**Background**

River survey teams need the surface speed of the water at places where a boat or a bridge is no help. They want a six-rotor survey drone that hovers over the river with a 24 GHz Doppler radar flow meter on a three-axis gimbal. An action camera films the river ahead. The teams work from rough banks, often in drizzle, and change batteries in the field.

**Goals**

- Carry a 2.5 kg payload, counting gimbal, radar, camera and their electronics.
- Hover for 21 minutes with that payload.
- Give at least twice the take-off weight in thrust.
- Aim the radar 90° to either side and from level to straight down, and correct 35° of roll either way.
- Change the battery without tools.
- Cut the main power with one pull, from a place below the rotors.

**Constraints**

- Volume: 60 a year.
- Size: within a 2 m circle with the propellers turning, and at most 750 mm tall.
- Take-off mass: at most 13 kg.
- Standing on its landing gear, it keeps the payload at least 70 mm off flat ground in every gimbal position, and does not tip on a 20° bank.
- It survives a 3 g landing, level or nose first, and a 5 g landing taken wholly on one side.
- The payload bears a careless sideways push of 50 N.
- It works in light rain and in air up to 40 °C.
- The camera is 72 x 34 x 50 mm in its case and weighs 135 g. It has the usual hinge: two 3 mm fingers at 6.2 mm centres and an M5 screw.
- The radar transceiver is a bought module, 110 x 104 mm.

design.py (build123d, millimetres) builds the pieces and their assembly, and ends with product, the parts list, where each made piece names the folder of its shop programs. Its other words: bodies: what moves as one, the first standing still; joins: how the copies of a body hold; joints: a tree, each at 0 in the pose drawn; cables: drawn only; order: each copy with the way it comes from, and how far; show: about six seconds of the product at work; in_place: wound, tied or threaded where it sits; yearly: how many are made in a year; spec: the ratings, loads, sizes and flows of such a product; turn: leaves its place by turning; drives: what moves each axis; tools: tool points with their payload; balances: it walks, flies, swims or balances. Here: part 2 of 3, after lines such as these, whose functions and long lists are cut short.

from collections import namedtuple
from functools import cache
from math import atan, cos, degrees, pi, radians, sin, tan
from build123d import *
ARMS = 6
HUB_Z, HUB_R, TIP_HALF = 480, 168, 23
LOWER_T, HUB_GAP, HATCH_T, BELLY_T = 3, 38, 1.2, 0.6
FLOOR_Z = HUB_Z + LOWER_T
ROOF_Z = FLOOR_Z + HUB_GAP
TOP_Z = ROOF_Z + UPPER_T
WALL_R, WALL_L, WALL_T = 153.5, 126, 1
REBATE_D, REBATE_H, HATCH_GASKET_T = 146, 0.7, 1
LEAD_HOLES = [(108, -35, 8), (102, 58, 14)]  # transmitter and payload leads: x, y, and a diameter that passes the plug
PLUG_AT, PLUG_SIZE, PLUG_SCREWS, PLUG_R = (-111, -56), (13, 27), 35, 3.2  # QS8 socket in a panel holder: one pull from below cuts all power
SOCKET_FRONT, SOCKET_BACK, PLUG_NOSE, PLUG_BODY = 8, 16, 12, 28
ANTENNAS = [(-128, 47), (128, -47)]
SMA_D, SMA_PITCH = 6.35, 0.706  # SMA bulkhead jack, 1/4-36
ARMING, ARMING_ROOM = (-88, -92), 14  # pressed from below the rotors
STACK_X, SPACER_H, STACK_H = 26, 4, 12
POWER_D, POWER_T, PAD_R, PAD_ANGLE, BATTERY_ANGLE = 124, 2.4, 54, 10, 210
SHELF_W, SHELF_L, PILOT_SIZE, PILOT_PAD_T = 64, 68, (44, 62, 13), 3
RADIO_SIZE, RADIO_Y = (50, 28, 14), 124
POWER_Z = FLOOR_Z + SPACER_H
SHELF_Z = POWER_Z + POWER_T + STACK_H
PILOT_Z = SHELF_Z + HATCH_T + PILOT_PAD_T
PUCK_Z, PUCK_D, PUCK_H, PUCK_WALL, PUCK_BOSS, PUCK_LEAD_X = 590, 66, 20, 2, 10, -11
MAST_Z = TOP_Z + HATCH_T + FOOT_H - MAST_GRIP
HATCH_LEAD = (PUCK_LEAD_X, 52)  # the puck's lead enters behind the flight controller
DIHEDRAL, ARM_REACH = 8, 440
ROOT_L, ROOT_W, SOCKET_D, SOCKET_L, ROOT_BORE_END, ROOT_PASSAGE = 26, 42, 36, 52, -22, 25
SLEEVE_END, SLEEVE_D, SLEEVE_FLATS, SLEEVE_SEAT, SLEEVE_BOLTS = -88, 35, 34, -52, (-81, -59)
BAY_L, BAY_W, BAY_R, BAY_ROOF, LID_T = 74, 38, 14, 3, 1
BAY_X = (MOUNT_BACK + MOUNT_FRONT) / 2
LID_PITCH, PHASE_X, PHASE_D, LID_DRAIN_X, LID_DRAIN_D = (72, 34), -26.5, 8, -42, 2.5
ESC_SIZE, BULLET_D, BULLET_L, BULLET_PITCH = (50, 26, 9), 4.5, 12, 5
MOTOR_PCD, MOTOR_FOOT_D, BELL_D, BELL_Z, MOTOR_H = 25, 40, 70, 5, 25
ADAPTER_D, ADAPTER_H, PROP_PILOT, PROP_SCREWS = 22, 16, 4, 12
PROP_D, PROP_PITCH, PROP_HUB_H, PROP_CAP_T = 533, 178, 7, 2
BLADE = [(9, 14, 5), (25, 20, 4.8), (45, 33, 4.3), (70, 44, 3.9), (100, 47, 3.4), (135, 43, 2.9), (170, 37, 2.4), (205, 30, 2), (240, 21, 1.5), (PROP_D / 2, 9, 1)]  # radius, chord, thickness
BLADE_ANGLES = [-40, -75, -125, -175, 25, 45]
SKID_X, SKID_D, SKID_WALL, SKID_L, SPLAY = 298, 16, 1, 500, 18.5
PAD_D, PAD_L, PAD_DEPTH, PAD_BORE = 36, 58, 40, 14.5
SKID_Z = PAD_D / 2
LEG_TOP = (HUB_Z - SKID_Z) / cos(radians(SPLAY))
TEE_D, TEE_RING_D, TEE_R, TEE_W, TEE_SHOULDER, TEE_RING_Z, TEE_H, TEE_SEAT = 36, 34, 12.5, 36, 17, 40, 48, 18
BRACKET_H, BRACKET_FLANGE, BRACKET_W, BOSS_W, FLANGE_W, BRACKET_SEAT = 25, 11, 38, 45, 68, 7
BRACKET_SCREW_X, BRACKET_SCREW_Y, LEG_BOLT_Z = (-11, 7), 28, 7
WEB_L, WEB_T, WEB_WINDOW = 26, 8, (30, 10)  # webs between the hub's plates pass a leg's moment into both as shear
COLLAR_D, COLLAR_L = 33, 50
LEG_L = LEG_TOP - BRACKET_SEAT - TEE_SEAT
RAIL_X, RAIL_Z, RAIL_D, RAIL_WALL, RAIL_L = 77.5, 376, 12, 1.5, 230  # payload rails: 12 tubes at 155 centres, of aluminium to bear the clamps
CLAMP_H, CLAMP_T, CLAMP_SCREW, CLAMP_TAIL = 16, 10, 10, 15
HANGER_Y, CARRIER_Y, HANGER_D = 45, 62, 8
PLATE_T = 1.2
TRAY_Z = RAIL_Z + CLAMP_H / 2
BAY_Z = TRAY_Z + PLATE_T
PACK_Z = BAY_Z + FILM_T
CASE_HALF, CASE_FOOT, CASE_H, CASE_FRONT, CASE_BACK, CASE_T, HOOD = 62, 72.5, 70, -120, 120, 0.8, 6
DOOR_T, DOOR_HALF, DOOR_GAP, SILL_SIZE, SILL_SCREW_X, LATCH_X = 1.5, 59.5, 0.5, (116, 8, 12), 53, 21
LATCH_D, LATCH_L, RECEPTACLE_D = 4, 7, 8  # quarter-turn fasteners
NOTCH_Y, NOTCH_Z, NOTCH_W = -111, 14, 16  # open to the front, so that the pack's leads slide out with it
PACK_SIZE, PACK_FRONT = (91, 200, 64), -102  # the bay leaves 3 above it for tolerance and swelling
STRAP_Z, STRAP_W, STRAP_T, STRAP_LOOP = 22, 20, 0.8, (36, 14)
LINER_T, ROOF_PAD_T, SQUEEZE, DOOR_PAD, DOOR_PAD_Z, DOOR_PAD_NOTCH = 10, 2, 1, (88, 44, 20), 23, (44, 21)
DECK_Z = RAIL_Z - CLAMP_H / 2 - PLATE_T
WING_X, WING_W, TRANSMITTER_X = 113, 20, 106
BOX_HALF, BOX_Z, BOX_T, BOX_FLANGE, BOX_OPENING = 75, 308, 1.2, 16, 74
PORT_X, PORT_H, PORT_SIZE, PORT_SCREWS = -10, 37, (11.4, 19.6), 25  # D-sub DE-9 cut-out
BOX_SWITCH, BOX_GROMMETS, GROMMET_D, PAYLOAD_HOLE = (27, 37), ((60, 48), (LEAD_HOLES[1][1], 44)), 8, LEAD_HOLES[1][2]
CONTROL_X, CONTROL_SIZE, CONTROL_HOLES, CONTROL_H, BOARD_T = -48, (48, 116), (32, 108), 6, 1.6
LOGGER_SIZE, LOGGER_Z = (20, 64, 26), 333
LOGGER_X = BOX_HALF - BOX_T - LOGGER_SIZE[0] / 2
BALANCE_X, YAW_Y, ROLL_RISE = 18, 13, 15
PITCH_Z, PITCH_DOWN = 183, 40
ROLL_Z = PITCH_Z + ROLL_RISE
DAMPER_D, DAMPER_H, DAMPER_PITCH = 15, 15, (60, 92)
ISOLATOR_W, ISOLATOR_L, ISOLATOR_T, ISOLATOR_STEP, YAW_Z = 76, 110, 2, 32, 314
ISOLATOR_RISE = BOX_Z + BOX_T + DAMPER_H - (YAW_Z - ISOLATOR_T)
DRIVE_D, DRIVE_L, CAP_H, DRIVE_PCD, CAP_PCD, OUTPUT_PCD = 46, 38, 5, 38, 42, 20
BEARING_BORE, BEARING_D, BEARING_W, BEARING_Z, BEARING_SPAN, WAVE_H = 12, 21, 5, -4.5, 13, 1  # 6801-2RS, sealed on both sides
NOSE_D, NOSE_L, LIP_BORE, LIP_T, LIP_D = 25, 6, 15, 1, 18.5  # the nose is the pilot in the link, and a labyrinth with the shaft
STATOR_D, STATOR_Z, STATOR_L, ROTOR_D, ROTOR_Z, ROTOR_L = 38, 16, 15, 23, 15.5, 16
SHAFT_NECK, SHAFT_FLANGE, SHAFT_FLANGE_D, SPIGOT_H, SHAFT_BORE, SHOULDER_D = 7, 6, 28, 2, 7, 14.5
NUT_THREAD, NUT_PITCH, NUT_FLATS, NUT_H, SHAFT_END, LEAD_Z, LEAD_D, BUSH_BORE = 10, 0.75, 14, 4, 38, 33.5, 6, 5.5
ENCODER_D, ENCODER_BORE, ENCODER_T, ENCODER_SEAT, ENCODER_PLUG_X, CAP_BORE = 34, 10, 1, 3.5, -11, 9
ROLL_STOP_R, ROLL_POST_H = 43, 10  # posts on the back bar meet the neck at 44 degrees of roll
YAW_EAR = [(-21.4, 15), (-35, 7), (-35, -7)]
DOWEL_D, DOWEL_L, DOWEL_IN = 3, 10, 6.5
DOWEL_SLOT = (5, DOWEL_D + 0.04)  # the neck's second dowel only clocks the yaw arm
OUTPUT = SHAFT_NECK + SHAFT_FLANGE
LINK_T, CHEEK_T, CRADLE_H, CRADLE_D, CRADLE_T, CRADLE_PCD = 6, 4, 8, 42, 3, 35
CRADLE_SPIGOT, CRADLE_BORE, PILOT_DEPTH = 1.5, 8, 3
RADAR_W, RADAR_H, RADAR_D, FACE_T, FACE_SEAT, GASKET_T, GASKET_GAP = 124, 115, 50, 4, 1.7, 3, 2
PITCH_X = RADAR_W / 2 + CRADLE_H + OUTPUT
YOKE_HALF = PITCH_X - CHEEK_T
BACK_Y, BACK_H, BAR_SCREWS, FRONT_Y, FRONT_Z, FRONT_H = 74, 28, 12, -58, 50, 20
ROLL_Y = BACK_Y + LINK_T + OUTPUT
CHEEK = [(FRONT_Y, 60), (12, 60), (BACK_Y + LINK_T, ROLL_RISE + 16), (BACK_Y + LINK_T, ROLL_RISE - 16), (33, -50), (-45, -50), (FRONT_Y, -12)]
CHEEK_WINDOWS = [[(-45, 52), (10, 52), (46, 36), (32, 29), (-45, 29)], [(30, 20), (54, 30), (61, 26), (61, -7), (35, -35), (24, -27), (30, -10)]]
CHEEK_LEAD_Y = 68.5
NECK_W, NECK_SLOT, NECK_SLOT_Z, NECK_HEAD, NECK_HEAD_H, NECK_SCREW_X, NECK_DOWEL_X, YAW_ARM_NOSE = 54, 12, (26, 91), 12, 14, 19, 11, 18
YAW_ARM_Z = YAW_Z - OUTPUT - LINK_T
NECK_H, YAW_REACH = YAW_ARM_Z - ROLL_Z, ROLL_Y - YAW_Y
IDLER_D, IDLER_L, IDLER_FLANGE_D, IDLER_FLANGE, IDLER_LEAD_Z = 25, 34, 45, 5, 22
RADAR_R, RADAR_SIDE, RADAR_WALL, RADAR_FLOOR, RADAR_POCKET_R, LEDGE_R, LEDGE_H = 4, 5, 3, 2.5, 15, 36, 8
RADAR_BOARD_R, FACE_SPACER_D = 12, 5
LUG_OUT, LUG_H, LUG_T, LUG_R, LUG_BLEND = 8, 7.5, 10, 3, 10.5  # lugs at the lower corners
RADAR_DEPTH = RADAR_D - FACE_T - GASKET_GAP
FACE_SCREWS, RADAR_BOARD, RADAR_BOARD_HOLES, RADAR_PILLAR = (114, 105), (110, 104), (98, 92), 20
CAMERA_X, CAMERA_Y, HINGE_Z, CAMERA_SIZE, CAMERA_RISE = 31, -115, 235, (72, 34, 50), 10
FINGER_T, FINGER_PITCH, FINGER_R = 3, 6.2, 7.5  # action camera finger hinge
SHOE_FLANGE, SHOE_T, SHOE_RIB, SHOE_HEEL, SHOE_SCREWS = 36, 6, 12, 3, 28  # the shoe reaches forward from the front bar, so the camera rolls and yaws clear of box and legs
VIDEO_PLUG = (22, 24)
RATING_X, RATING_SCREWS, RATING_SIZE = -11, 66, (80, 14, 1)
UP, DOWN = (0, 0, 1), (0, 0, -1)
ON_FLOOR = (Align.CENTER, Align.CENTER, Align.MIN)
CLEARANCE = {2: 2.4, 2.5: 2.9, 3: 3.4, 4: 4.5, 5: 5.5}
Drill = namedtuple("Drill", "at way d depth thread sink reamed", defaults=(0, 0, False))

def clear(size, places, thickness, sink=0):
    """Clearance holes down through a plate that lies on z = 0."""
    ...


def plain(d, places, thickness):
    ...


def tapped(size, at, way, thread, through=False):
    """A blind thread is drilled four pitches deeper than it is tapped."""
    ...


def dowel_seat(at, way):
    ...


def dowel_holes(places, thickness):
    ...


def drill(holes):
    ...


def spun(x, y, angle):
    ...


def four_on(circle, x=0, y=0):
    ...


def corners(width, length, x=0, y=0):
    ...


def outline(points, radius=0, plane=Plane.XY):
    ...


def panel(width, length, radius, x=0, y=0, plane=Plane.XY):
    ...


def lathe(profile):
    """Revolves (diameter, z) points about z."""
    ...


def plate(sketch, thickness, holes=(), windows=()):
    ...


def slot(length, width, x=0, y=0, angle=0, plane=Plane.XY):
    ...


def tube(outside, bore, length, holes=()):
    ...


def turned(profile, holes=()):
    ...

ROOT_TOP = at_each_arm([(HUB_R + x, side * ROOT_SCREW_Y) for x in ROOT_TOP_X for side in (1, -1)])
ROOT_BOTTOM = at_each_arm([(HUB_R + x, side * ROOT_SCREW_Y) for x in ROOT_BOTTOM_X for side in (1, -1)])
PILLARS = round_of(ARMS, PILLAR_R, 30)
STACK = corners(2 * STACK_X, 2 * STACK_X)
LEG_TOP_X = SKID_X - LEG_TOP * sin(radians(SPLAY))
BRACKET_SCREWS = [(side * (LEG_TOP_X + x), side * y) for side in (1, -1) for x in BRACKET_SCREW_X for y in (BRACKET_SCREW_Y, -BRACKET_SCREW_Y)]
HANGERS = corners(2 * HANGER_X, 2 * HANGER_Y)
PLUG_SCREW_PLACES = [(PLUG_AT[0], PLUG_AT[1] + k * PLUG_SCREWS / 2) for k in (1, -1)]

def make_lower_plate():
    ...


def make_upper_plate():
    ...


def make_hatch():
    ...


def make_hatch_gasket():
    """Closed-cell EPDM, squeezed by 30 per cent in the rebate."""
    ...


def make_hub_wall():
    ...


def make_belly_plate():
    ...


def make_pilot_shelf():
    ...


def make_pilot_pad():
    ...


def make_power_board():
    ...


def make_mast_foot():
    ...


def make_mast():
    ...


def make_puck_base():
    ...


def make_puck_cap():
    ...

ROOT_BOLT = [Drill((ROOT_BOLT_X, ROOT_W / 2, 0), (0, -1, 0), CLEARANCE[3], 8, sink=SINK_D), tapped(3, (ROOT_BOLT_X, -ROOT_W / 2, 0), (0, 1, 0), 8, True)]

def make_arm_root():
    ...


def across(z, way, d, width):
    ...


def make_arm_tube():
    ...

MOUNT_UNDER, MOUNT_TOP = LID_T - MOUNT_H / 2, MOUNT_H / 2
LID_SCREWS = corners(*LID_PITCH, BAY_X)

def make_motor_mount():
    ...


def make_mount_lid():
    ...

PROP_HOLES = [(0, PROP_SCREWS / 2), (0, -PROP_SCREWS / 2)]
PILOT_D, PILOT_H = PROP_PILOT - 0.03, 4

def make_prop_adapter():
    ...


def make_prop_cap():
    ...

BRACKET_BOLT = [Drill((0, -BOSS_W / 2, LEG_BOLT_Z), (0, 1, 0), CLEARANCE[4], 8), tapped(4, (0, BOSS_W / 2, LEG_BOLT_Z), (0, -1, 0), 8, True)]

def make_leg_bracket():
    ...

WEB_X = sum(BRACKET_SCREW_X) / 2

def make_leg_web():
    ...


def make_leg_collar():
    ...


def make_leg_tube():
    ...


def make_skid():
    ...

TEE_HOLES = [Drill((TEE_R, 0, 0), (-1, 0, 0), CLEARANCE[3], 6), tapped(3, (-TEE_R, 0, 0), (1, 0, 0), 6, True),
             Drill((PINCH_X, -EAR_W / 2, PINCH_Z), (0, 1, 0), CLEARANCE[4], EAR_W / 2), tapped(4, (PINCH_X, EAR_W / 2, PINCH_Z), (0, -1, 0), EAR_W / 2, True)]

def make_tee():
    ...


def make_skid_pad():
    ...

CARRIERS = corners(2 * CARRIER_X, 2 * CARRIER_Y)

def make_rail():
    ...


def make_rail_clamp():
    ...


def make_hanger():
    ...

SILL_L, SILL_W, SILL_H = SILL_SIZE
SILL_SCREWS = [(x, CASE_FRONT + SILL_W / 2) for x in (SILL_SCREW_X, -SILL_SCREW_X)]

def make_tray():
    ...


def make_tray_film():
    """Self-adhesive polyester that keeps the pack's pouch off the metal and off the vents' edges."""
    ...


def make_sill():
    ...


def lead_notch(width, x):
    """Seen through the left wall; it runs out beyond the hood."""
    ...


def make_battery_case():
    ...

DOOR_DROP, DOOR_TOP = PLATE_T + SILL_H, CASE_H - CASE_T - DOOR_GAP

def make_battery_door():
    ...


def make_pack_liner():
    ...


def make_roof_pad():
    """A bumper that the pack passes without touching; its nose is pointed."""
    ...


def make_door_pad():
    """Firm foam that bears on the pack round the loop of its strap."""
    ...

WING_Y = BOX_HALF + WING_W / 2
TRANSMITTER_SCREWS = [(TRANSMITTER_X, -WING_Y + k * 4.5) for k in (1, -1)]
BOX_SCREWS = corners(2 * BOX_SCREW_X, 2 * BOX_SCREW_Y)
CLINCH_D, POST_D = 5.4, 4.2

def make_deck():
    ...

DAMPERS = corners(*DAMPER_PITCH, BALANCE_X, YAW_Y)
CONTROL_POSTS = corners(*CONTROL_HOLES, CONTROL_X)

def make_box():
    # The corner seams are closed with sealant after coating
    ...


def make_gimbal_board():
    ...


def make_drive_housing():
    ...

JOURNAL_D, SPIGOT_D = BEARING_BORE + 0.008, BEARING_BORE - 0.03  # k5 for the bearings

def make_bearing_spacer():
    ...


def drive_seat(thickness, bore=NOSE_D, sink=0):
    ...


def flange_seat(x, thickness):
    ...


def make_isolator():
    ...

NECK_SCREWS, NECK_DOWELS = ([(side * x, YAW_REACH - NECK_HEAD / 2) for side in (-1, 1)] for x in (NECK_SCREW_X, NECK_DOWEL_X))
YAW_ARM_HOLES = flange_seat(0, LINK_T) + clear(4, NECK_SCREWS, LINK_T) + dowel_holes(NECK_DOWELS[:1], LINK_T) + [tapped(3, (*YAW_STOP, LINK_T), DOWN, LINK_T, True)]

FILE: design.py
def make_yaw_arm():
    half = [(YAW_ARM_NOSE, -YAW_ARM_NOSE), (NECK_W / 2, YAW_REACH - NECK_HEAD), (NECK_W / 2, YAW_REACH)]
    left = [(-x, y) for x, y in reversed(half)]
    return plate(outline(half + left[:2] + YAW_EAR + left[2:], 4), LINK_T, YAW_ARM_HOLES, [slot(46, 24, 0, YAW_REACH / 2, 90), slot(*DOWEL_SLOT, *NECK_DOWELS[1])])


NECK_HOLES = drive_seat(LINK_T)
NECK_TOP_HOLES = ([tapped(4, (x, NECK_H, NECK_HEAD / 2), (0, -1, 0), 7.5) for x, _ in NECK_SCREWS]
                  + [dowel_seat((x, NECK_H, NECK_HEAD / 2), (0, -1, 0)) for x, _ in NECK_DOWELS])
NECK_HEAD_Y = NECK_H - NECK_HEAD_H


def neck_face():
    with BuildSketch() as sketch:
        Circle(NECK_W / 2)
        Rectangle(NECK_W, NECK_H, align=(Align.CENTER, Align.MIN))
    return sketch.sketch


def neck_slot():
    low, high = NECK_SLOT_Z
    return slot(high - low, NECK_SLOT, 0, (low + high) / 2, 90)


def make_neck():
    with BuildPart() as part:
        extrude(neck_face(), LINK_T)
        with Locations((0, NECK_HEAD_Y, 0)):
            Box(NECK_W, NECK_H - NECK_HEAD_Y, NECK_HEAD, align=(Align.CENTER, Align.MIN, Align.MIN))
        extrude(neck_slot(), NECK_HEAD, mode=Mode.SUBTRACT)
        drill(NECK_HOLES + NECK_TOP_HOLES)
    return part.part


BAR_ENDS = ([tapped(3, (side * YOKE_HALF, y, LINK_T / 2), (-side, 0, 0), 8) for side in (1, -1) for y in (BAR_SCREWS / 2, -BAR_SCREWS / 2)]
            + [dowel_seat((side * YOKE_HALF, 0, LINK_T / 2), (-side, 0, 0)) for side in (1, -1)])
BACK_BAR_HOLES = flange_seat(BALANCE_X, LINK_T)
ROLL_POSTS = [(BALANCE_X + side * ROLL_STOP_R, 0) for side in (1, -1)]
ROLL_POST_THREADS = [tapped(3, (x, y, LINK_T), DOWN, LINK_T, True) for x, y in ROLL_POSTS]
RATING_HOLES = [(RATING_X + k * RATING_SCREWS / 2, 0) for k in (1, -1)]
SHOE_X = [CAMERA_X + k * SHOE_SCREWS / 2 for k in (1, -1)]
FRONT_BAR_THREADS = [tapped(3, (x, y, LINK_T), DOWN, LINK_T, True) for x, y in RATING_HOLES] + [tapped(3, (x, FRONT_H / 2, LINK_T / 2), (0, -1, 0), 7.5) for x in SHOE_X]
BAR_PLACES = [(BACK_Y + LINK_T / 2, ROLL_RISE), (FRONT_Y + LINK_T / 2 + 1, FRONT_Z - 1)]
YOKE_SCREWS = [(y, z + k * BAR_SCREWS / 2) for y, z in BAR_PLACES for k in (1, -1)]
FRONT_BAR_Y, FRONT_BAR_TOP = BAR_PLACES[1][0], PITCH_Z + BAR_PLACES[1][1] + FRONT_H / 2
CHEEK_HOLES = (drive_seat(CHEEK_T, sink=NOSE_D + 0.8) + clear(3, YOKE_SCREWS, CHEEK_T) + dowel_holes(BAR_PLACES, CHEEK_T)
               + plain(GROMMET_D, [(CHEEK_LEAD_Y, ROLL_RISE)], CHEEK_T))


def make_back_bar():
    windows = [slot(length, 12, BALANCE_X + x) for length, x in ((32, -66), (18, -27), (18, 27))]
    return plate(panel(2 * YOKE_HALF, BACK_H, 0), LINK_T, BACK_BAR_HOLES + ROLL_POST_THREADS + BAR_ENDS, windows)


def make_front_bar():
    return plate(panel(2 * YOKE_HALF, FRONT_H, 0), LINK_T, FRONT_BAR_THREADS + BAR_ENDS)


def make_cheek():
    return plate(outline(CHEEK, 4), CHEEK_T, CHEEK_HOLES, [outline(window, 3.5) for window in CHEEK_WINDOWS])


CRADLE_NOSE = [(SPIGOT_D - 0.6, -CRADLE_SPIGOT), (SPIGOT_D, 0.3 - CRADLE_SPIGOT), (SPIGOT_D, 0)]
CRADLE_OUTSIDE = [(CRADLE_D, 0), (CRADLE_D, CRADLE_T), (SHAFT_FLANGE_D, CRADLE_T), (SHAFT_FLANGE_D, CRADLE_H)]
CRADLE_INSIDE = [(BEARING_BORE + 0.8, CRADLE_H), (BEARING_BORE, CRADLE_H - 0.4), (BEARING_BORE, CRADLE_H - PILOT_DEPTH), (CRADLE_BORE, CRADLE_H - PILOT_DEPTH)]
CRADLE_SINK = 4
CRADLE_HOLES = ([Drill((x, y, 0), UP, CLEARANCE[3], CRADLE_H) for x, y in four_on(OUTPUT_PCD)] + [Drill((x, y, 0), UP, 6, CRADLE_SINK) for x, y in four_on(OUTPUT_PCD)]
                + [Drill((x, y, 0), UP, CLEARANCE[3], CRADLE_T) for x, y in four_on(CRADLE_PCD)])


def make_cradle():
    return turned([(CRADLE_BORE, -CRADLE_SPIGOT), *CRADLE_NOSE, *CRADLE_OUTSIDE, *CRADLE_INSIDE], CRADLE_HOLES)


SHOE_W = 2 * FINGER_PITCH + FINGER_T


def make_camera_shoe():
    """About the hinge's pin, which lies along x; a hexagon pocket keeps the nut from turning."""
    middle, seat = FRONT_BAR_Y - CAMERA_Y, FRONT_BAR_TOP - HINGE_Z
    front, back = middle - LINK_T / 2 - 1, middle + LINK_T / 2
    heel = back + SHOE_HEEL
    arm = [(0, -FINGER_R), (front - 12, -FINGER_R), (front, seat), (heel, seat), (heel, seat + SHOE_T), (front, seat + SHOE_RIB), (25, FINGER_R), (0, FINGER_R)]
    foot = [(front, seat), (back, seat), (back, seat - SHOE_T), (heel, seat - SHOE_T), (heel, seat + SHOE_T), (front, seat + SHOE_T)]
    with BuildPart() as part:
        with BuildSketch(Plane.YZ):
            Circle(FINGER_R)
            Polygon(*arm, align=None)
        extrude(amount=SHOE_W / 2, both=True)
        extrude(outline(foot, plane=Plane.YZ), SHOE_FLANGE / 2, both=True)
        with BuildSketch(Plane.YZ.offset(SHOE_W / 2)):
            Circle(FINGER_R)
            RegularPolygon(8.4 / 2, 6, major_radius=False, rotation=90, mode=Mode.SUBTRACT)
        extrude(amount=3)
        with Locations((FINGER_PITCH / 2, 0, 0), (-FINGER_PITCH / 2, 0, 0)):
            Box(FINGER_T + 0.3, 2 * FINGER_R + 4, 2 * FINGER_R + 2, mode=Mode.SUBTRACT)
        drill([across(0, (1, 0, 0), CLEARANCE[5], SHOE_W)] + [Drill((k * SHOE_SCREWS / 2, middle, seat + SHOE_T), DOWN, CLEARANCE[3], SHOE_T) for k in (1, -1)])
    return part.part


def make_rating_plate():
    return plate(panel(*RATING_SIZE[:2], 2, RATING_X), RATING_SIZE[2], clear(3, RATING_HOLES, RATING_SIZE[2]))


# ================================================================ radar: z = 0 is its back, the beam leaves along z
POCKET = (RADAR_W - 2 * RADAR_SIDE, RADAR_H - 2 * RADAR_WALL)
LEDGE_Z = RADAR_FLOOR + LEDGE_H
RADAR_THREADS = ([tapped(3, (x, y, RADAR_DEPTH), DOWN, 7) for x, y in corners(*FACE_SCREWS)] + [tapped(3, (x, y, LEDGE_Z), DOWN, 6) for x, y in corners(*RADAR_BOARD_HOLES)])
RADAR_SIDE_HOLES = [tapped(3, (side * RADAR_W / 2, y, z), (-side, 0, 0), RADAR_SIDE, True) for side in (1, -1) for y, z in four_on(CRADLE_PCD, 0, RADAR_D / 2)]
RADAR_PILOTS = [Drill((side * RADAR_W / 2, 0, RADAR_D / 2), (-side, 0, 0), BEARING_BORE, RADAR_SIDE, sink=BEARING_BORE + 1) for side in (1, -1)]  # reamed in line
LUG_HOLES = [Drill((side * (RADAR_W + LUG_OUT) / 2, (LUG_OUT - RADAR_H) / 2, RADAR_DEPTH), DOWN, CLEARANCE[3], LUG_T) for side in (1, -1)]  # for a safety lanyard
FACE_HOLES = clear(3, corners(*FACE_SCREWS), FACE_T)
FACE_SEATS = [Drill((x, y, FACE_T), DOWN, 6.2, FACE_SEAT) for x, y in corners(*FACE_SCREWS)]


def radar_rim():
    x, y = RADAR_W / 2, RADAR_H / 2
    half = [(x + LUG_OUT, -y), (x + LUG_OUT, LUG_H - y), (x, LUG_H + LUG_OUT - y), (x, y)]
    with BuildSketch(Plane.XY.offset(RADAR_DEPTH)) as sketch:
        Polygon(*half, *[(-u, v) for u, v in reversed(half)], align=None)
        for (u, v), radius in zip(half, (LUG_R, LUG_R, LUG_BLEND, RADAR_R)):
            fillet([corner for corner in sketch.vertices() if abs(abs(corner.X) - u) + abs(corner.Y - v) < 0.01], radius)
    return sketch.sketch


def make_radar_housing():
    with BuildPart() as part:
        extrude(panel(RADAR_W, RADAR_H, RADAR_R), RADAR_DEPTH, dir=UP)
        extrude(radar_rim(), LUG_T, dir=DOWN)
        extrude(panel(*POCKET, RADAR_POCKET_R, plane=Plane.XY.offset(LEDGE_Z)), RADAR_DEPTH, dir=UP, mode=Mode.SUBTRACT)
        extrude(panel(*POCKET, LEDGE_R, plane=Plane.XY.offset(RADAR_FLOOR)), LEDGE_H, dir=UP, mode=Mode.SUBTRACT)
        drill(RADAR_THREADS + RADAR_SIDE_HOLES + RADAR_PILOTS + LUG_HOLES)
    return part.part


def make_radar_face():
    return plate(panel(RADAR_W - 0.6, RADAR_H - 0.6, RADAR_R), FACE_T, FACE_HOLES + FACE_SEATS)


def make_radar_gasket():
    """Soft closed-cell EPDM, squeezed by a third; spacers in its holes take the screws' force."""
    return plate(panel(RADAR_W - 0.6, RADAR_H - 0.6, RADAR_R), GASKET_T, plain(FACE_SPACER_D, corners(*FACE_SCREWS), GASKET_T), [panel(*POCKET, RADAR_POCKET_R)])


def make_radar_board():
    return plate(panel(*RADAR_BOARD, RADAR_BOARD_R), BOARD_T, plain(3.2, corners(*RADAR_BOARD_HOLES), BOARD_T))


# ================================================================ bought units and standard parts
def hexagon(flats, height, z=0):
    with BuildSketch(Plane.XY.offset(z)) as sketch:
        RegularPolygon(flats / 2, 6, major_radius=False)
    return sketch.sketch, height


@cache
def make_screw(standard, d, length):
    with BuildPart() as part:
        if standard == "ISO4762":
            top, head, key = d, {2: 3.8, 3: 5.5, 4: 7}[d], {2: 1.5, 3: 2.5, 4: 3}[d]
            lathe([(0, -length), (d, -length), (d, 0), (head, 0), (head, top), (0, top)])
        elif standard == "ISO7380":
            top, head, key = 0.55 * d, 1.9 * d, {2.5: 1.5, 3: 2, 4: 2.5}[d]
            lathe([(0, -length), (d, -length), (d, 0), (head, 0), (head, 0.15 * top), (0.8 * head, 0.65 * top), (0.5 * head, top), (0, top)])
        else:
            top, head, key = 0, 2.24 * d, 2
            lathe([(0, -length), (d, -length), (d, (d - head) / 2), (head, 0), (0, 0)])
        extrude(*hexagon(key, -0.35 * d, top), mode=Mode.SUBTRACT)
    return part.part


def make_nut(d, flats, height):
    with BuildPart() as part:
        extrude(*hexagon(flats, height))
        Cylinder(d / 2, height, align=ON_FLOOR, mode=Mode.SUBTRACT)
    return part.part


def make_ring(outside, bore, width, c=0.2):
    return turned([(bore + 2 * c, 0), (outside - 2 * c, 0), (outside, c), (outside, width - c), (outside - 2 * c, width), (bore + 2 * c, width), (bore, width - c), (bore, c)])


def make_dowel():
    return turned([(0, 0), (DOWEL_D - 0.4, 0), (DOWEL_D, 0.5), (DOWEL_D, DOWEL_L - 0.5), (DOWEL_D - 0.4, DOWEL_L), (0, DOWEL_L)])


def make_dome_nut():
    with BuildPart() as part:
        extrude(*hexagon(8, 4))
        lathe([(0, 4), (7.6, 4), (7.6, 7), (5, 9.3), (0, 10)])
        Cylinder(2.5, 6, align=ON_FLOOR, mode=Mode.SUBTRACT)
    return part.part


def make_stud_pillar():
    with BuildPart() as part:
        extrude(*hexagon(5.5, RADAR_PILLAR))
        lathe([(0, 0), (3, 0), (3, -6), (0, -6)])
        drill([Drill((0, 0, RADAR_PILLAR), DOWN, 3, 8)])
    return part.part


def make_thumb_screw(d, length, neck, head, height):
    with BuildPart() as part:
        lathe([(0, -length), (d, -length), (d, 0), (2.2 * d, 0), (2.2 * d, neck), (head, neck + 0.5), (head, neck + height), (0, neck + height)])
        with Locations((0, 0, neck)), PolarLocations(head * 0.58, 8):
            Cylinder(head * 0.14, height, align=ON_FLOOR, mode=Mode.SUBTRACT)
    return part.part


def make_clinch_nut():
    return turned([(4, -0.9), (CLINCH_D, -0.9), (CLINCH_D, 0), (7.9, 0), (7.9, 2), (4, 2)])


def make_grommet(hole, bore, wall):
    return turned([(bore, -1.5), (hole + 2, -1.5), (hole + 2, 0), (hole, 0), (hole, wall), (hole + 2, wall), (hole + 2, wall + 1.5), (bore, wall + 1.5)])


SEAL_D, SEAL_FRONT = BEARING_BORE + 1.1, CRADLE_SPIGOT + 0.5
SEAL_OUTSIDE = [(BEARING_BORE - 1, SEAL_FRONT), (SEAL_D, PILOT_DEPTH), (SEAL_D, RADAR_SIDE), (SEAL_D + 2, RADAR_SIDE), (SEAL_D + 2, RADAR_SIDE + 1)]


def make_lead_seal():
    """Goes in from inside and grips the radar's lead; its loose boot lines the cradle's bore."""
    boot, end = CRADLE_BORE - 0.2, SPIGOT_H - CRADLE_H
    return turned([(4, end), (boot - 1, end), (boot, end + 1), (boot, SEAL_FRONT), *SEAL_OUTSIDE, (1.5, RADAR_SIDE + 1), (1.5, SEAL_FRONT)])


def make_pilot_plug():
    return turned([(0, SEAL_FRONT), *SEAL_OUTSIDE, (0, RADAR_SIDE + 1)])


def make_sleeve(bore):
    return tube(LEAD_D, bore, 7)


def make_shaft_bush():
    return turned([(BUSH_BORE + 3, -0.8), (14, -0.8), (14, 0), (BEARING_BORE - 0.1, 0), (BEARING_BORE - 0.1, 3.4), (BEARING_BORE - 0.5, LINK_T - SPIGOT_H), (BUSH_BORE, LINK_T - SPIGOT_H), (BUSH_BORE, 2)])


def make_edge_guard():
    with BuildPart() as part:
        extrude(lead_notch(NOTCH_W + 4, -CASE_HALF - 0.8), CASE_T + 1.6, dir=(1, 0, 0))
        extrude(lead_notch(NOTCH_W + 4, -CASE_HALF), CASE_T, dir=(1, 0, 0), mode=Mode.SUBTRACT)
        extrude(lead_notch(NOTCH_W, -CASE_HALF), CASE_T, dir=(1, 0, 0))
        extrude(lead_notch(NOTCH_W - 2, -CASE_HALF - 0.8), CASE_T + 1.6, dir=(1, 0, 0), mode=Mode.SUBTRACT)
        split(bisect_by=Plane.XZ.offset(-CASE_FRONT - 1), keep=Keep.BOTTOM)
    return part.part


def make_latch_stud():
    with BuildPart() as part:
        lathe([(0, -LATCH_L), (LATCH_D - 1, -LATCH_L), (LATCH_D, 1 - LATCH_L), (LATCH_D, 0), (11, 0), (11, 1), (8, 2.5), (0, 2.5)])
        extrude(panel(15, 8, 2.5, 0, 5.5, Plane.XZ), 1, both=True)
    return part.part


def make_receptacle():
    """Pressed into the sill from behind; z as for the stud, whose tip bottoms in it."""
    mouth, back, shank = -DOOR_T - 1, -DOOR_T - SILL_W, RECEPTACLE_D + 0.04
    return turned([(0, -LATCH_L), (LATCH_D + 1.2, -LATCH_L), (LATCH_D + 2, mouth), (shank - 0.6, mouth), (shank, mouth - 0.5), (shank, back), (10, back), (10, back - 1), (0, back - 1)])


def make_cap_bush(bore):
    """Snaps into a drive's cap; without a bore it is a blanking plug."""
    wall = CAP_H - ENCODER_SEAT
    return turned([(bore, -wall - 0.9), (CAP_BORE - 0.4, -wall - 0.9), (CAP_BORE + 0.6, -wall), (CAP_BORE, -wall), (CAP_BORE, 0), (13, 0), (12, 0.8), (bore, 0.8)])


def make_switch():
    with BuildPart() as part:
        lathe([(0, -14), (9.5, -14), (9.5, 0), (7, 0), (7, 5), (4, 5), (4, 9), (0, 9)])
        with Locations((0, 0, -19)):
            Box(6, 0.6, 5, align=ON_FLOOR)
    return part.part


def make_module(size, radius=2):
    """A cased electronic unit."""
    with BuildPart() as part:
        extrude(panel(size[0], size[1], radius), size[2], dir=UP)
        chamfer(part.edges().group_by(Axis.Z)[-1], radius / 2)
    return part.part


def make_speed_controller():
    """Three bullet sockets on its back take the motor's leads."""
    with BuildPart() as part:
        add(make_module(ESC_SIZE))
        with Locations(*[Plane((ESC_SIZE[0] / 2 - 1, k * BULLET_PITCH, ESC_SIZE[2] + BULLET_D / 2 - 0.3), z_dir=(-1, 0, 0)) for k in (-1, 0, 1)]):
            Cylinder(BULLET_D / 2, BULLET_L, align=ON_FLOOR)
    return part.part


MOTOR_THREADS = [tapped(3, (x, y, 0), UP, 5.5, True) for x, y in four_on(MOTOR_PCD)]
BELL_THREADS = [tapped(3, (x, y, MOTOR_H), DOWN, 6, True) for x, y in PROP_HOLES]

def make_motor_base():
    return turned([(15, 0), (MOTOR_FOOT_D - 2, 0), (MOTOR_FOOT_D, 1), (MOTOR_FOOT_D, 4), (MOTOR_FOOT_D - 6, 5.5), (19, 5.5), (19, 18), (15, 18)], MOTOR_THREADS)


def make_motor_bearings():
    return turned([(6.05, 1), (15, 1), (15, 6), (8, 6), (8, 13), (15, 13), (15, 18), (6.05, 18)])


def make_motor_stator():
    with BuildPart() as part:
        lathe([(19, 8), (60, 8), (60, 18), (19, 18)])
        with Locations((0, 0, 6)), PolarLocations(24, 18):
            Box(9, 5.5, 14, align=ON_FLOOR)
    return part.part


def make_motor_bell():
    with BuildPart() as part:
        lathe([(0, 0.3), (9, 0.3), (9, 1), (6, 1), (6, 18), (8, 18), (8, 18.6), (18, 18.6), (22, 22), (61, 21), (61, BELL_Z), (BELL_D - 1, BELL_Z), (BELL_D, BELL_Z + 0.5),
               (BELL_D, MOTOR_H - 4), (BELL_D - 5, MOTOR_H - 1.5), (ADAPTER_D + 4, MOTOR_H), (PILOT_D, MOTOR_H), (PILOT_D, MOTOR_H + 3), (0, MOTOR_H + 3)])
        for k in range(6):
            vent = [spun(r, 0, 60 * k + a) for r, a in ((16, -16), (30, -21), (30, 21), (16, 16))]
            extrude(outline(vent, 3, Plane.XY.offset(20.5)), 5, dir=UP, mode=Mode.SUBTRACT)
        drill(BELL_THREADS)
    return part.part


def blade_section(r, chord, thick):
    twist = min(degrees(atan(PROP_PITCH / (2 * pi * r))), 0.8 * (r - BLADE[0][0]))
    seat = Plane((r, (BLADE[0][1] - chord) / 6, PROP_HUB_H / 2 + (r / 110) ** 2), x_dir=(0, cos(radians(twist)), sin(radians(twist))), z_dir=(1, 0, 0))
    with BuildSketch(seat) as section:
        with BuildLine():
            for back in (0.6, -0.4):
                Bezier((-chord / 2, 0), (-chord / 6, back * thick), (chord / 2, 1.6 * back * thick), (chord / 2, 0))
        make_face()
    return section.sketch.face()


@cache
def make_right_propeller():
    with BuildPart() as part:
        blade = loft([blade_section(*row) for row in BLADE])
        add(blade.rotate(Axis.Z, 180))
        Cylinder(12, PROP_HUB_H, align=ON_FLOOR)
        drill(clear(3, PROP_HOLES, PROP_HUB_H) + plain(PROP_PILOT, [(0, 0)], PROP_HUB_H))
    return part.part


def make_left_propeller():
    return mirror(make_right_propeller(), Plane.XZ)


def make_antenna(d, length):
    return turned([(0, 9), (SMA_D, 9), (SMA_D, 0), (10, 0), (10, -14), (d + 1, -16), (d + 1, -45), (d, -50), (d - 2, 2 - length), (d - 5, -length), (0, -length)])


def make_battery():
    with BuildPart() as part:
        Box(*PACK_SIZE, align=(Align.CENTER, Align.MIN, Align.MIN))
        fillet(part.edges().filter_by(Axis.Y), 4)
    return part.part


def make_pack_strap():
    (w, length, _), (loop_w, loop_l), t = PACK_SIZE, STRAP_LOOP, STRAP_T
    with BuildPart() as part:
        extrude(panel(w + 2 * t, length + 2 * t, t, 0, length / 2), STRAP_W, dir=UP)
        extrude(panel(loop_w, loop_l, 5, 0, -loop_l / 2), STRAP_W, dir=UP)
        extrude(panel(loop_w - 2 * t, loop_l - 2 * t, 5 - t, 0, -loop_l / 2), STRAP_W, dir=UP, mode=Mode.SUBTRACT)
        extrude(panel(w, length, 0, 0, length / 2), STRAP_W, dir=UP, mode=Mode.SUBTRACT)
    return part.part


def make_panel_plug(size, screws, radius, front, back, mouth):
    """A connector whose flange lies behind the wall, on z = 0; its mouth comes out along z."""
    with BuildPart() as part:
        extrude(panel(size[0] + 1, screws + 7, 2), 4, dir=DOWN)
        extrude(panel(size[0] - 0.6, size[1] - 0.6, radius, plane=Plane.XY.offset(-back)), front + back, dir=UP)
        extrude(panel(size[0] - 3, size[1] - 3, radius - 1, plane=Plane.XY.offset(front)), mouth, dir=DOWN, mode=Mode.SUBTRACT)
        drill(plug_threads(screws, 3))
    return part.part


def make_battery_plug():
    with BuildPart() as part:
        extrude(panel(PLUG_SIZE[0] - 0.6, PLUG_SIZE[1] - 0.6, PLUG_R), PLUG_BODY, dir=UP)
        extrude(panel(PLUG_SIZE[0] - 2.96, PLUG_SIZE[1] - 2.96, PLUG_R - 0.98), PLUG_NOSE, dir=DOWN)
    return part.part


def plug_threads(screws, d):
    return [tapped(d, (0, k * screws / 2, 0), DOWN, 4, True) for k in (1, -1)]


TRANSMITTER_THREADS = [tapped(3, (0, y + WING_Y, 0), UP, 4, True) for _, y in TRANSMITTER_SCREWS]


def make_transmitter():
    with BuildPart() as part:
        with Locations((23, 0, -6)):
            Box(28, 24, 34)
        fillet(part.edges(), 2)
        with Locations((2, 0, 0)):
            Box(16, 16, 4, align=ON_FLOOR)
        with Locations((32, 0, -33)):
            Cylinder(3, 11, align=ON_FLOOR)
        drill(TRANSMITTER_THREADS)
    return part.part


DAMPER_THREADS = [tapped(4, (0, 0, 0), UP, 6, True), tapped(4, (0, 0, DAMPER_H), DOWN, 6, True)]


def make_damper():
    waist = [(DAMPER_D, 0), (DAMPER_D, 3), (DAMPER_D - 3, 6), (DAMPER_D - 3, DAMPER_H - 6), (DAMPER_D, DAMPER_H - 3), (DAMPER_D, DAMPER_H)]
    return turned([(0, 0), *waist, (0, DAMPER_H)], DAMPER_THREADS)


def make_gimbal_stator():
    bore, ends = ROTOR_D + 1, STATOR_D - 3
    return turned([(bore, 0), (bore + 1, -2), (ends, -2), (ends, 0), (STATOR_D - 0.4, 0), (STATOR_D, 0.2), (STATOR_D, STATOR_L), (ends, STATOR_L), (ends, STATOR_L + 2), (bore + 1, STATOR_L + 2), (bore, STATOR_L)])


def make_front_end():
    with BuildPart() as part:
        extrude(panel(*RADAR_BOARD, RADAR_BOARD_R), 2, dir=UP)
        extrude(panel(50, 40, 2), 5, dir=DOWN)
        with Locations((0, 0, 2)), GridLocations(10, 11, 8, 8):
            Box(4, 3.2, 0.2, align=ON_FLOOR)
        drill(clear(3, corners(*RADAR_BOARD_HOLES), 2))
    return part.part


CAMERA_WALL, LENS_X, LENS_Z = 2, 17.5, CAMERA_RISE + 32


def make_camera_case():
    """About the hinge's pin; the lens looks along -y."""
    w, d, h = CAMERA_SIZE
    with BuildPart() as part:
        with Locations((0, 0, CAMERA_RISE + h / 2)):
            Box(w, d, h)
            fillet(part.edges().filter_by(Axis.Y), 4)
            Box(w - 2 * CAMERA_WALL, d, h - 2 * CAMERA_WALL, mode=Mode.SUBTRACT)
        for side in (1, -1):
            with BuildSketch(Plane.YZ.offset(side * FINGER_PITCH / 2)):
                Circle(FINGER_R)
                Rectangle(2 * FINGER_R, CAMERA_RISE + 1, align=(Align.CENTER, Align.MIN))
                Circle(CLEARANCE[5] / 2, mode=Mode.SUBTRACT)
            extrude(amount=FINGER_T / 2, both=True)
        with Locations((12, 4, CAMERA_RISE + h)):
            Box(30, 18, 2, align=ON_FLOOR)
        with Locations((-22, 0, CAMERA_RISE + h)):
            Cylinder(5, 2.5, align=ON_FLOOR)
    return part.part


def make_camera_body():
    w, d, h = CAMERA_SIZE
    with BuildPart() as part:
        with Locations((0, 0, CAMERA_RISE + CAMERA_WALL)):
            Box(w - 2 * CAMERA_WALL, d, h - 2 * CAMERA_WALL, align=ON_FLOOR)
        fillet(part.edges().filter_by(Axis.Y), 2)
        with Locations(Plane((-19, -d / 2, CAMERA_RISE + 11), z_dir=(0, -1, 0))):
            Cylinder(4.5, 1.5, align=ON_FLOOR)
        with Locations((VIDEO_PLUG[0], d / 2 + 3, VIDEO_PLUG[1])):
            Box(9, 6, 5)
    return part.part


def make_camera_lens():
    with BuildPart() as part:
        extrude(panel(32, 31, 6), 7, dir=UP)
        drill([Drill((0, 0, 7), DOWN, 20, 2, sink=23)])
    return part.part


# ================================================================ places
def frame(origin, z, x):
    return Plane(origin, x_dir=x, z_dir=z).location


def screws_down(places, z, on=Pos()):
    return [on * Pos(x, y, z) for x, y in places]


def screws_up(places, z, on=Pos()):
    return [on * Pos(x, y, z) * Rot(180, 0, 0) for x, y in places]


def screw_in(hole):
    return Plane(hole.at, z_dir=-Vector(hole.way)).location


ROOTS = [Rot(0, 0, 60 * k) * Pos(HUB_R, 0, FLOOR_Z + HUB_GAP / 2) * Rot(0, -DIHEDRAL, 0) for k in range(ARMS)]
MOUNTS = [root * Pos(ARM_REACH, 0, 0) for root in ROOTS]
MOTORS = [mount * Pos(0, 0, MOUNT_TOP) for mount in MOUNTS]
BELLS = [motor * Rot(0, 0, angle) for motor, angle in zip(MOTORS, BLADE_ANGLES)]
PROPS = [bell * Pos(0, 0, MOTOR_H + ADAPTER_H) for bell in BELLS]
LEGS = [Rot(0, 0, turn) * Pos(SKID_X, 0, SKID_Z) * Rot(0, -SPLAY, 0) for turn in (0, 180)]
BRACKETS = [leg * Pos(0, 0, LEG_TOP - BRACKET_H) for leg in LEGS]
PAD_Y = SKID_L / 2 - PAD_DEPTH
RADAR = Pos(0, 0, PITCH_Z) * Rot(90 + PITCH_DOWN, 0, 0) * Pos(0, 0, -RADAR_D / 2)
DRIVES = [frame((BALANCE_X, YAW_Y, YAW_Z), UP, (-1, 0, 0)), frame((BALANCE_X, ROLL_Y, ROLL_Z), (0, 1, 0), UP), frame((PITCH_X, 0, PITCH_Z), (1, 0, 0), (0, 1, 0))]
IDLER = frame((-PITCH_X, 0, PITCH_Z), (-1, 0, 0), (0, 1, 0))
SHAFTS = [*DRIVES[:2], DRIVES[2] * Rot(0, 0, PITCH_DOWN)]
PIN = IDLER * Rot(0, 0, -PITCH_DOWN)
CRADLES = [side * Pos(0, 0, -OUTPUT - CRADLE_H) for side in (SHAFTS[2], PIN)]
BEARINGS = [drive * Pos(0, 0, z) for drive in DRIVES for z in (BEARING_Z, BEARING_Z + BEARING_SPAN)] + [IDLER * Pos(0, 0, BEARING_Z)]
LEAD_SLEEVES = [at * Rot(0, 90, 0) for at in (*[drive * Pos(STATOR_D / 2 + 0.2, 0, LEAD_Z) for drive in DRIVES], IDLER * Pos(LIP_D / 2, 0, IDLER_LEAD_Z))]
PITCH_POSTS = four_on(DRIVE_PCD)[2:3]
ISOLATOR = Pos(BALANCE_X, YAW_Y, YAW_Z - ISOLATOR_T)
CHEEKS = [frame((x, 0, PITCH_Z), (1, 0, 0), (0, 1, 0)) for x in (YOKE_HALF, -PITCH_X)]
BACK_BAR = Pos(0, BACK_Y, ROLL_Z) * Rot(-90, 0, 0)
FRONT_BAR = Pos(0, FRONT_BAR_Y + LINK_T / 2, FRONT_BAR_TOP - FRONT_H / 2) * Rot(90, 0, 0)
YAW_ARM = Pos(BALANCE_X, YAW_Y, YAW_ARM_Z)
DOWELS = ([Pos(side * (YOKE_HALF - DOWEL_IN), y, PITCH_Z + z) * Rot(0, 90 * side, 0) for y, z in BAR_PLACES for side in (1, -1)]
          + [YAW_ARM * Pos(x, y, -DOWEL_IN) for x, y in NECK_DOWELS])
CAMERA = Pos(CAMERA_X, CAMERA_Y, HINGE_Z)
BATTERY_PLUG = frame((*PLUG_AT, FLOOR_Z), DOWN, (1, 0, 0))
WEBS = [Pos(x, y + WEB_T / 2, FLOOR_Z + HUB_GAP / 2) * Rot(90, 0, 0) for x, y in corners(2 * (LEG_TOP_X + WEB_X), 2 * BRACKET_SCREW_Y)]
DOOR = Pos(0, CASE_FRONT, BAY_Z) * Rot(90, 0, 0)
LATCHES = [DOOR * Pos(x, SILL_H / 2 - DOOR_DROP, DOOR_T) for x in (LATCH_X, -LATCH_X)]
ESC_X = BAY_X + 8
SERVICE_PORT = frame((PORT_X, BOX_T - BOX_HALF, BOX_Z + PORT_H), (0, -1, 0), (1, 0, 0))
BOX_FRONT = frame((0, -BOX_HALF, BOX_Z), (0, -1, 0), (1, 0, 0))
CONTROL_Z = BOX_Z + CONTROL_H
MODULE_Z = LEDGE_Z + BOARD_T + RADAR_PILLAR

# name: standard, thread, length. Every screw, and each shaft nut, has a nylon locking patch
SCREWS = {
    "Root bottom screw": ("ISO10642", 3, 10), "Root top screw": ("ISO7380", 3, 8), "Root bolt": ("ISO10642", 3, 40), "Sleeve bolt": ("ISO4762", 3, 40),
    "Motor screw": ("ISO4762", 3, 8), "Lid screw": ("ISO7380", 2.5, 6), "Propeller screw": ("ISO7380", 3, 30), "Pillar screw": ("ISO7380", 3, 10),
    "Stack screw": ("ISO10642", 3, 16), "Shelf screw": ("ISO7380", 3, 6), "Mast screw": ("ISO7380", 4, 8), "Bracket screw": ("ISO4762", 4, 50),
    "Leg bolt": ("ISO4762", 4, 45), "Skid bolt": ("ISO7380", 3, 25), "Pinch screw": ("ISO4762", 4, 12), "Hanger screw": ("ISO7380", 4, 12),
    "Clamp screw": ("ISO4762", 4, 25), "Sill screw": ("ISO7380", 3, 8), "Plug screw": ("ISO7380", 3, 8), "Port screw": ("ISO7380", 3, 5),
    "Transmitter screw": ("ISO7380", 3, 6), "Board screw": ("ISO7380", 3, 6), "Damper screw": ("ISO7380", 4, 6), "Drive screw": ("ISO7380", 3, 10),
    "Roll drive screw": ("ISO7380", 3, 12), "Idler screw": ("ISO7380", 3, 8), "Cap screw": ("ISO4762", 2, 10), "Flange screw": ("ISO4762", 3, 12),
    "Cradle screw": ("ISO4762", 3, 10), "Radar screw": ("ISO7380", 3, 8), "Neck screw": ("ISO7380", 4, 12), "Yoke screw": ("ISO7380", 3, 10),
    "Post screw": ("ISO7380", 3, 16), "Stop screw": ("ISO4762", 3, 6), "Rating screw": ("ISO7380", 3, 6), "Box screw": ("ISO7380", 4, 6),
    "Shoe screw": ("ISO4762", 3, 12), "Face screw": ("ISO7380", 3, 10), "Front end screw": ("ISO7380", 3, 8)}
BRIGHT_SCREWS = ("Yoke screw", "Rating screw")
SHEET_SCREWS = ("Root top screw", "Shelf screw", "Mast screw", "Sill screw", "Transmitter screw", "Box screw", "Port screw")  # their grip is so short that only the patch locks them


def besides(posts):
    return [place for place in four_on(DRIVE_PCD) if place not in posts]


def copies(part, places):
    return [place * part for place in places]


def screws(name, places):
    return copies(make_screw(*SCREWS[name]), places)


if __name__ == "__main__":
    assembly = Compound(children=[
        Pos(0, 0, HUB_Z) * make_lower_plate(),  # Lower plate-1
        Pos(0, 0, ROOF_Z) * make_upper_plate(),  # Upper plate-1
        Pos(0, 0, TOP_Z) * make_hatch(),  # Hatch-1
        Pos(0, 0, TOP_Z - REBATE_H) * make_hatch_gasket(),  # Hatch gasket-1
        Pos(0, 0, HUB_Z - BELLY_T) * make_belly_plate(),  # Belly plate-1
        *copies(make_hub_wall(), [Rot(0, 0, 30 + 60 * k) * frame((WALL_R - WALL_T / 2, 0, FLOOR_Z), (1, 0, 0), (0, 1, 0)) for k in range(ARMS)]),  # Hub wall
        *copies(make_nut(3, 5.5, HUB_GAP), screws_down(PILLARS, FLOOR_Z)),  # Hub pillar
        *screws("Pillar screw", screws_up(PILLARS, HUB_Z - BELLY_T) + screws_down(PILLARS, TOP_Z + HATCH_T)),  # Pillar screw
        *copies(tube(6, 3.2, SPACER_H), screws_down(STACK, FLOOR_Z)),  # Board spacer
        Pos(0, 0, POWER_Z) * make_power_board(),  # Power board-1
        *copies(make_nut(3, 5.5, STACK_H), screws_down(STACK, POWER_Z + POWER_T)),  # Stack pillar
        *screws("Stack screw", screws_up(STACK, HUB_Z)),  # Stack screw
        Pos(0, 0, SHELF_Z) * make_pilot_shelf(),  # Pilot shelf-1
        *screws("Shelf screw", screws_down(STACK, SHELF_Z + HATCH_T)),  # Shelf screw
        Pos(0, 0, SHELF_Z + HATCH_T) * make_pilot_pad(),  # Pilot pad-1
        Pos(0, 0, PILOT_Z) * make_module(PILOT_SIZE),  # Flight controller-1
        Pos(0, -RADIO_Y, FLOOR_Z) * make_module(RADIO_SIZE),  # Receiver-1
        Pos(0, RADIO_Y, FLOOR_Z) * make_module(RADIO_SIZE),  # Telemetry radio-1
        Pos(*ARMING, FLOOR_Z) * Rot(180, 0, 0) * make_switch(),  # Arming switch-1
        Pos(*ANTENNAS[0], HUB_Z) * make_antenna(9, 150),  # Telemetry antenna-1
        Pos(*ANTENNAS[1], HUB_Z) * make_antenna(7, 108),  # Receiver antenna-1
        *copies(make_nut(SMA_D, 8, 2), screws_down(ANTENNAS, FLOOR_Z)),  # Antenna nut
        Pos(*LEAD_HOLES[0][:2], HUB_Z - BELLY_T) * make_grommet(LEAD_HOLES[0][2], 2.5, LOWER_T + BELLY_T),  # Hub grommet-1
        Pos(*LEAD_HOLES[1][:2], HUB_Z - BELLY_T) * make_grommet(PAYLOAD_HOLE, 4.5, LOWER_T + BELLY_T),  # Payload grommet-1
        Pos(0, 0, TOP_Z + HATCH_T) * make_mast_foot(),  # Mast foot-1
        *screws("Mast screw", screws_up([(0, 0)], TOP_Z)),  # Mast screw
        Pos(*HATCH_LEAD, TOP_Z - 2.5) * make_sleeve(2.5),  # Hatch sleeve-1
        Pos(0, 0, MAST_Z) * make_mast(),  # Mast-1
        Pos(0, 0, PUCK_Z) * make_puck_base(),  # Puck base-1
        Pos(10, 0, PUCK_Z + PUCK_WALL) * make_module((30, 30, 11)),  # Satellite receiver-1
        Pos(0, 0, PUCK_Z + PUCK_WALL) * make_puck_cap(),  # Puck cap-1

        *copies(make_arm_root(), ROOTS),  # Arm root
        *screws("Root bottom screw", screws_up(ROOT_BOTTOM, HUB_Z)),  # Root bottom screw
        *screws("Root top screw", screws_down(ROOT_TOP, TOP_Z)),  # Root top screw
        *copies(make_arm_tube(), [root * Pos(ROOT_BORE_END, 0, 0) * Rot(0, 90, 0) for root in ROOTS]),  # Arm tube
        *screws("Root bolt", [root * screw_in(ROOT_BOLT[0]) for root in ROOTS]),  # Root bolt
        *copies(make_motor_mount(), MOUNTS),  # Motor mount
        *screws("Sleeve bolt", [mount * Pos(x, 0, SLEEVE_FLATS / 2) for mount in MOUNTS for x in SLEEVE_BOLTS]),  # Sleeve bolt
        *copies(make_nut(3, 5.5, 4), [mount * Pos(x, 0, -SLEEVE_FLATS / 2) * Rot(180, 0, 0) for mount in MOUNTS for x in SLEEVE_BOLTS]),  # Sleeve nut
        *copies(make_motor_base(), MOTORS),  # Motor base
        *copies(make_motor_bearings(), MOTORS),  # Motor bearings
        *copies(make_motor_stator(), MOTORS),  # Motor stator
        *copies(make_motor_bell(), BELLS),  # Motor bell
        *screws("Motor screw", [at for mount in MOUNTS for at in screws_up(four_on(MOTOR_PCD), MOUNT_TOP - BAY_ROOF, mount)]),  # Motor screw
        *copies(make_grommet(PHASE_D, 5, BAY_ROOF), [mount * Pos(PHASE_X, 0, MOUNT_TOP - BAY_ROOF) for mount in MOUNTS]),  # Phase grommet
        *copies(make_speed_controller(), [mount * Pos(ESC_X, 0, MOUNT_UNDER) for mount in MOUNTS]),  # Speed controller
        *copies(make_mount_lid(), [mount * Pos(0, 0, MOUNT_UNDER - LID_T) for mount in MOUNTS]),  # Mount lid
        *screws("Lid screw", [at for mount in MOUNTS for at in screws_up(LID_SCREWS, MOUNT_UNDER - LID_T, mount)]),  # Lid screw
        *copies(make_prop_adapter(), [bell * Pos(0, 0, MOTOR_H) for bell in BELLS]),  # Propeller adapter
        *copies(make_right_propeller(), PROPS[0::2]),  # Right propeller
        *copies(make_left_propeller(), PROPS[1::2]),  # Left propeller
        *copies(make_prop_cap(), [prop * Pos(0, 0, PROP_HUB_H) for prop in PROPS]),  # Propeller cap
        *screws("Propeller screw", [at for prop in PROPS for at in screws_down(PROP_HOLES, PROP_HUB_H + PROP_CAP_T, prop)]),  # Propeller screw

        *copies(make_leg_bracket(), BRACKETS),  # Leg bracket
        *copies(make_leg_web(), WEBS),  # Leg web
        *screws("Bracket screw", screws_down(BRACKET_SCREWS, TOP_Z)),  # Bracket screw
        *copies(make_leg_collar(), [leg * Pos(0, 0, TEE_SEAT + LEG_L - COLLAR_L) for leg in LEGS]),  # Leg collar
        *copies(make_leg_tube(), [leg * Pos(0, 0, TEE_SEAT) for leg in LEGS]),  # Leg tube
        *screws("Leg bolt", [bracket * screw_in(BRACKET_BOLT[0]) for bracket in BRACKETS]),  # Leg bolt
        *copies(make_tee(), LEGS),  # Tee
        *screws("Pinch screw", [leg * screw_in(TEE_HOLES[2]) for leg in LEGS]),  # Pinch screw
        *copies(make_skid(), [leg * Rot(90, 0, 0) * Pos(0, 0, -SKID_L / 2) for leg in LEGS]),  # Skid
        *screws("Skid bolt", [leg * screw_in(TEE_HOLES[0]) for leg in LEGS]),  # Skid bolt
        *copies(make_skid_pad(), [Pos(x, -PAD_Y, SKID_Z) * Rot(90, 0, 0) for x in (SKID_X, -SKID_X)]),  # Front pad
        *copies(make_skid_pad(), [Pos(x, PAD_Y, SKID_Z) * Rot(-90, 0, 0) for x in (SKID_X, -SKID_X)]),  # Rear pad

        *copies(make_hanger(), screws_down(HANGERS, TRAY_Z)),  # Hanger
        *screws("Hanger screw", screws_down(HANGERS, FLOOR_Z)),  # Hanger screw
        *copies(make_rail(), [Pos(x, RAIL_L / 2, RAIL_Z) * Rot(90, 0, 0) for x in (RAIL_X, -RAIL_X)]),  # Rail
        *copies(make_rail_clamp(), [Pos(x, y, RAIL_Z) * Rot(0, 0, 180 * (x > 0)) for x, y in corners(2 * RAIL_X, 2 * HANGER_Y)]),  # Hanger clamp
        *copies(make_rail_clamp(), [Pos(x, y, RAIL_Z) * Rot(0, 0, 180 * (x < 0)) for x, y in corners(2 * RAIL_X, 2 * CARRIER_Y)]),  # Carrier clamp
        *screws("Clamp screw", screws_up(HANGERS, RAIL_Z - CLAMP_H / 2) + screws_down(CARRIERS, BAY_Z + CASE_T)),  # Clamp screw
        Pos(0, 0, TRAY_Z) * make_tray(),  # Tray-1
        Pos(0, 0, BAY_Z) * make_tray_film(),  # Tray film-1
        Pos(0, CASE_FRONT + SILL_W / 2, TRAY_Z - SILL_H) * make_sill(),  # Sill-1
        *copies(make_receptacle(), LATCHES),  # Receptacle
        *screws("Sill screw", screws_down(SILL_SCREWS, BAY_Z)),  # Sill screw
        Pos(0, 0, BAY_Z) * make_battery_case(),  # Battery case-1
        Pos(0, 0, BAY_Z) * make_edge_guard(),  # Edge guard-1
        *copies(make_pack_liner(), [Pos(0, 0, BAY_Z), Pos(0, 0, BAY_Z + CASE_H - CASE_T - LINER_T)]),  # Pack liner
        Pos(0, 0, BAY_Z + CASE_H - CASE_T - ROOF_PAD_T) * make_roof_pad(),  # Roof pad-1
        Pos(0, PACK_FRONT, PACK_Z) * make_battery(),  # Battery-1
        Pos(0, PACK_FRONT, PACK_Z + STRAP_Z) * make_pack_strap(),  # Pack strap-1
        BATTERY_PLUG * make_panel_plug(PLUG_SIZE, PLUG_SCREWS, PLUG_R, SOCKET_FRONT, SOCKET_BACK, PLUG_NOSE),  # Battery socket-1
        BATTERY_PLUG * Pos(0, 0, SOCKET_FRONT) * make_battery_plug(),  # Battery plug-1
        *screws("Plug screw", screws_up(PLUG_SCREW_PLACES, HUB_Z - BELLY_T)),  # Plug screw
        DOOR * make_battery_door(),  # Battery door-1
        DOOR * Pos(0, DOOR_PAD_Z, -DOOR_PAD[2]) * make_door_pad(),  # Door pad-1
        *copies(make_latch_stud(), LATCHES),  # Latch stud
        *copies(tube(7, LATCH_D - 0.04, 0.5), [latch * Pos(0, 0, -DOOR_T - 0.5) for latch in LATCHES]),  # Stud retainer
        Pos(0, 0, DECK_Z) * make_deck(),  # Deck-1
        Pos(TRANSMITTER_X, -WING_Y, DECK_Z + PLATE_T) * make_transmitter(),  # Transmitter-1
        *screws("Transmitter screw", screws_up(TRANSMITTER_SCREWS, DECK_Z)),  # Transmitter screw
        Pos(0, 0, BOX_Z) * make_box(),  # Box-1
        *copies(make_clinch_nut(), screws_up(CARRIERS, DECK_Z) + screws_down(BOX_SCREWS, DECK_Z + PLATE_T)),  # Clinch nut
        *screws("Box screw", screws_up(BOX_SCREWS, DECK_Z - BOX_T)),  # Box screw
        *copies(tube(POST_D, 3, CONTROL_H), screws_down(CONTROL_POSTS, BOX_Z)),  # Board post
        Pos(CONTROL_X, 0, CONTROL_Z) * make_gimbal_board(),  # Gimbal board-1
        *screws("Board screw", screws_down(CONTROL_POSTS, CONTROL_Z + BOARD_T)),  # Board screw
        Pos(LOGGER_X, 0, LOGGER_Z) * make_module(LOGGER_SIZE),  # Data logger-1
        SERVICE_PORT * make_panel_plug(PORT_SIZE, PORT_SCREWS, 2, 6, 9, 2),  # Service port-1
        *screws("Port screw", screws_down([(0, PORT_SCREWS / 2), (0, -PORT_SCREWS / 2)], BOX_T, SERVICE_PORT)),  # Port screw
        BOX_FRONT * Pos(*BOX_SWITCH, -BOX_T) * make_switch(),  # Payload switch-1
        *copies(make_nut(7, 10, 2), [Pos(*ARMING, HUB_Z) * Rot(180, 0, 0), BOX_FRONT * Pos(*BOX_SWITCH)]),  # Switch nut

        BOX_FRONT * Pos(*BOX_GROMMETS[0], -BOX_T) * make_grommet(GROMMET_D, 5, BOX_T),  # Box grommet-1
        Pos(BOX_HALF - BOX_T, BOX_GROMMETS[1][0], BOX_Z + BOX_GROMMETS[1][1]) * Rot(0, 90, 0) * make_grommet(PAYLOAD_HOLE, 4.5, BOX_T),  # Supply grommet-1

        *copies(make_damper(), screws_down(DAMPERS, BOX_Z + BOX_T)),  # Damper
        ISOLATOR * make_isolator(),  # Isolator-1
        *screws("Damper screw", screws_up(DAMPERS, BOX_Z) + screws_down(DAMPERS, YAW_Z + ISOLATOR_RISE)),  # Damper screw
        *copies(make_drive_housing(), DRIVES),  # Drive housing
        *copies(make_ring(BEARING_D, 15.3, BEARING_W), BEARINGS),  # Outer ring
        *copies(make_ring(14.9, BEARING_BORE, BEARING_W), BEARINGS),  # Inner ring
        *copies(make_bearing_spacer(), [drive * Pos(0, 0, BEARING_Z + BEARING_W) for drive in DRIVES]),  # Bearing spacer
        *copies(tube(BEARING_D - 0.2, 17.5, WAVE_H), [drive * Pos(0, 0, BEARING_Z + BEARING_SPAN - WAVE_H) for drive in DRIVES]),  # Wave washer
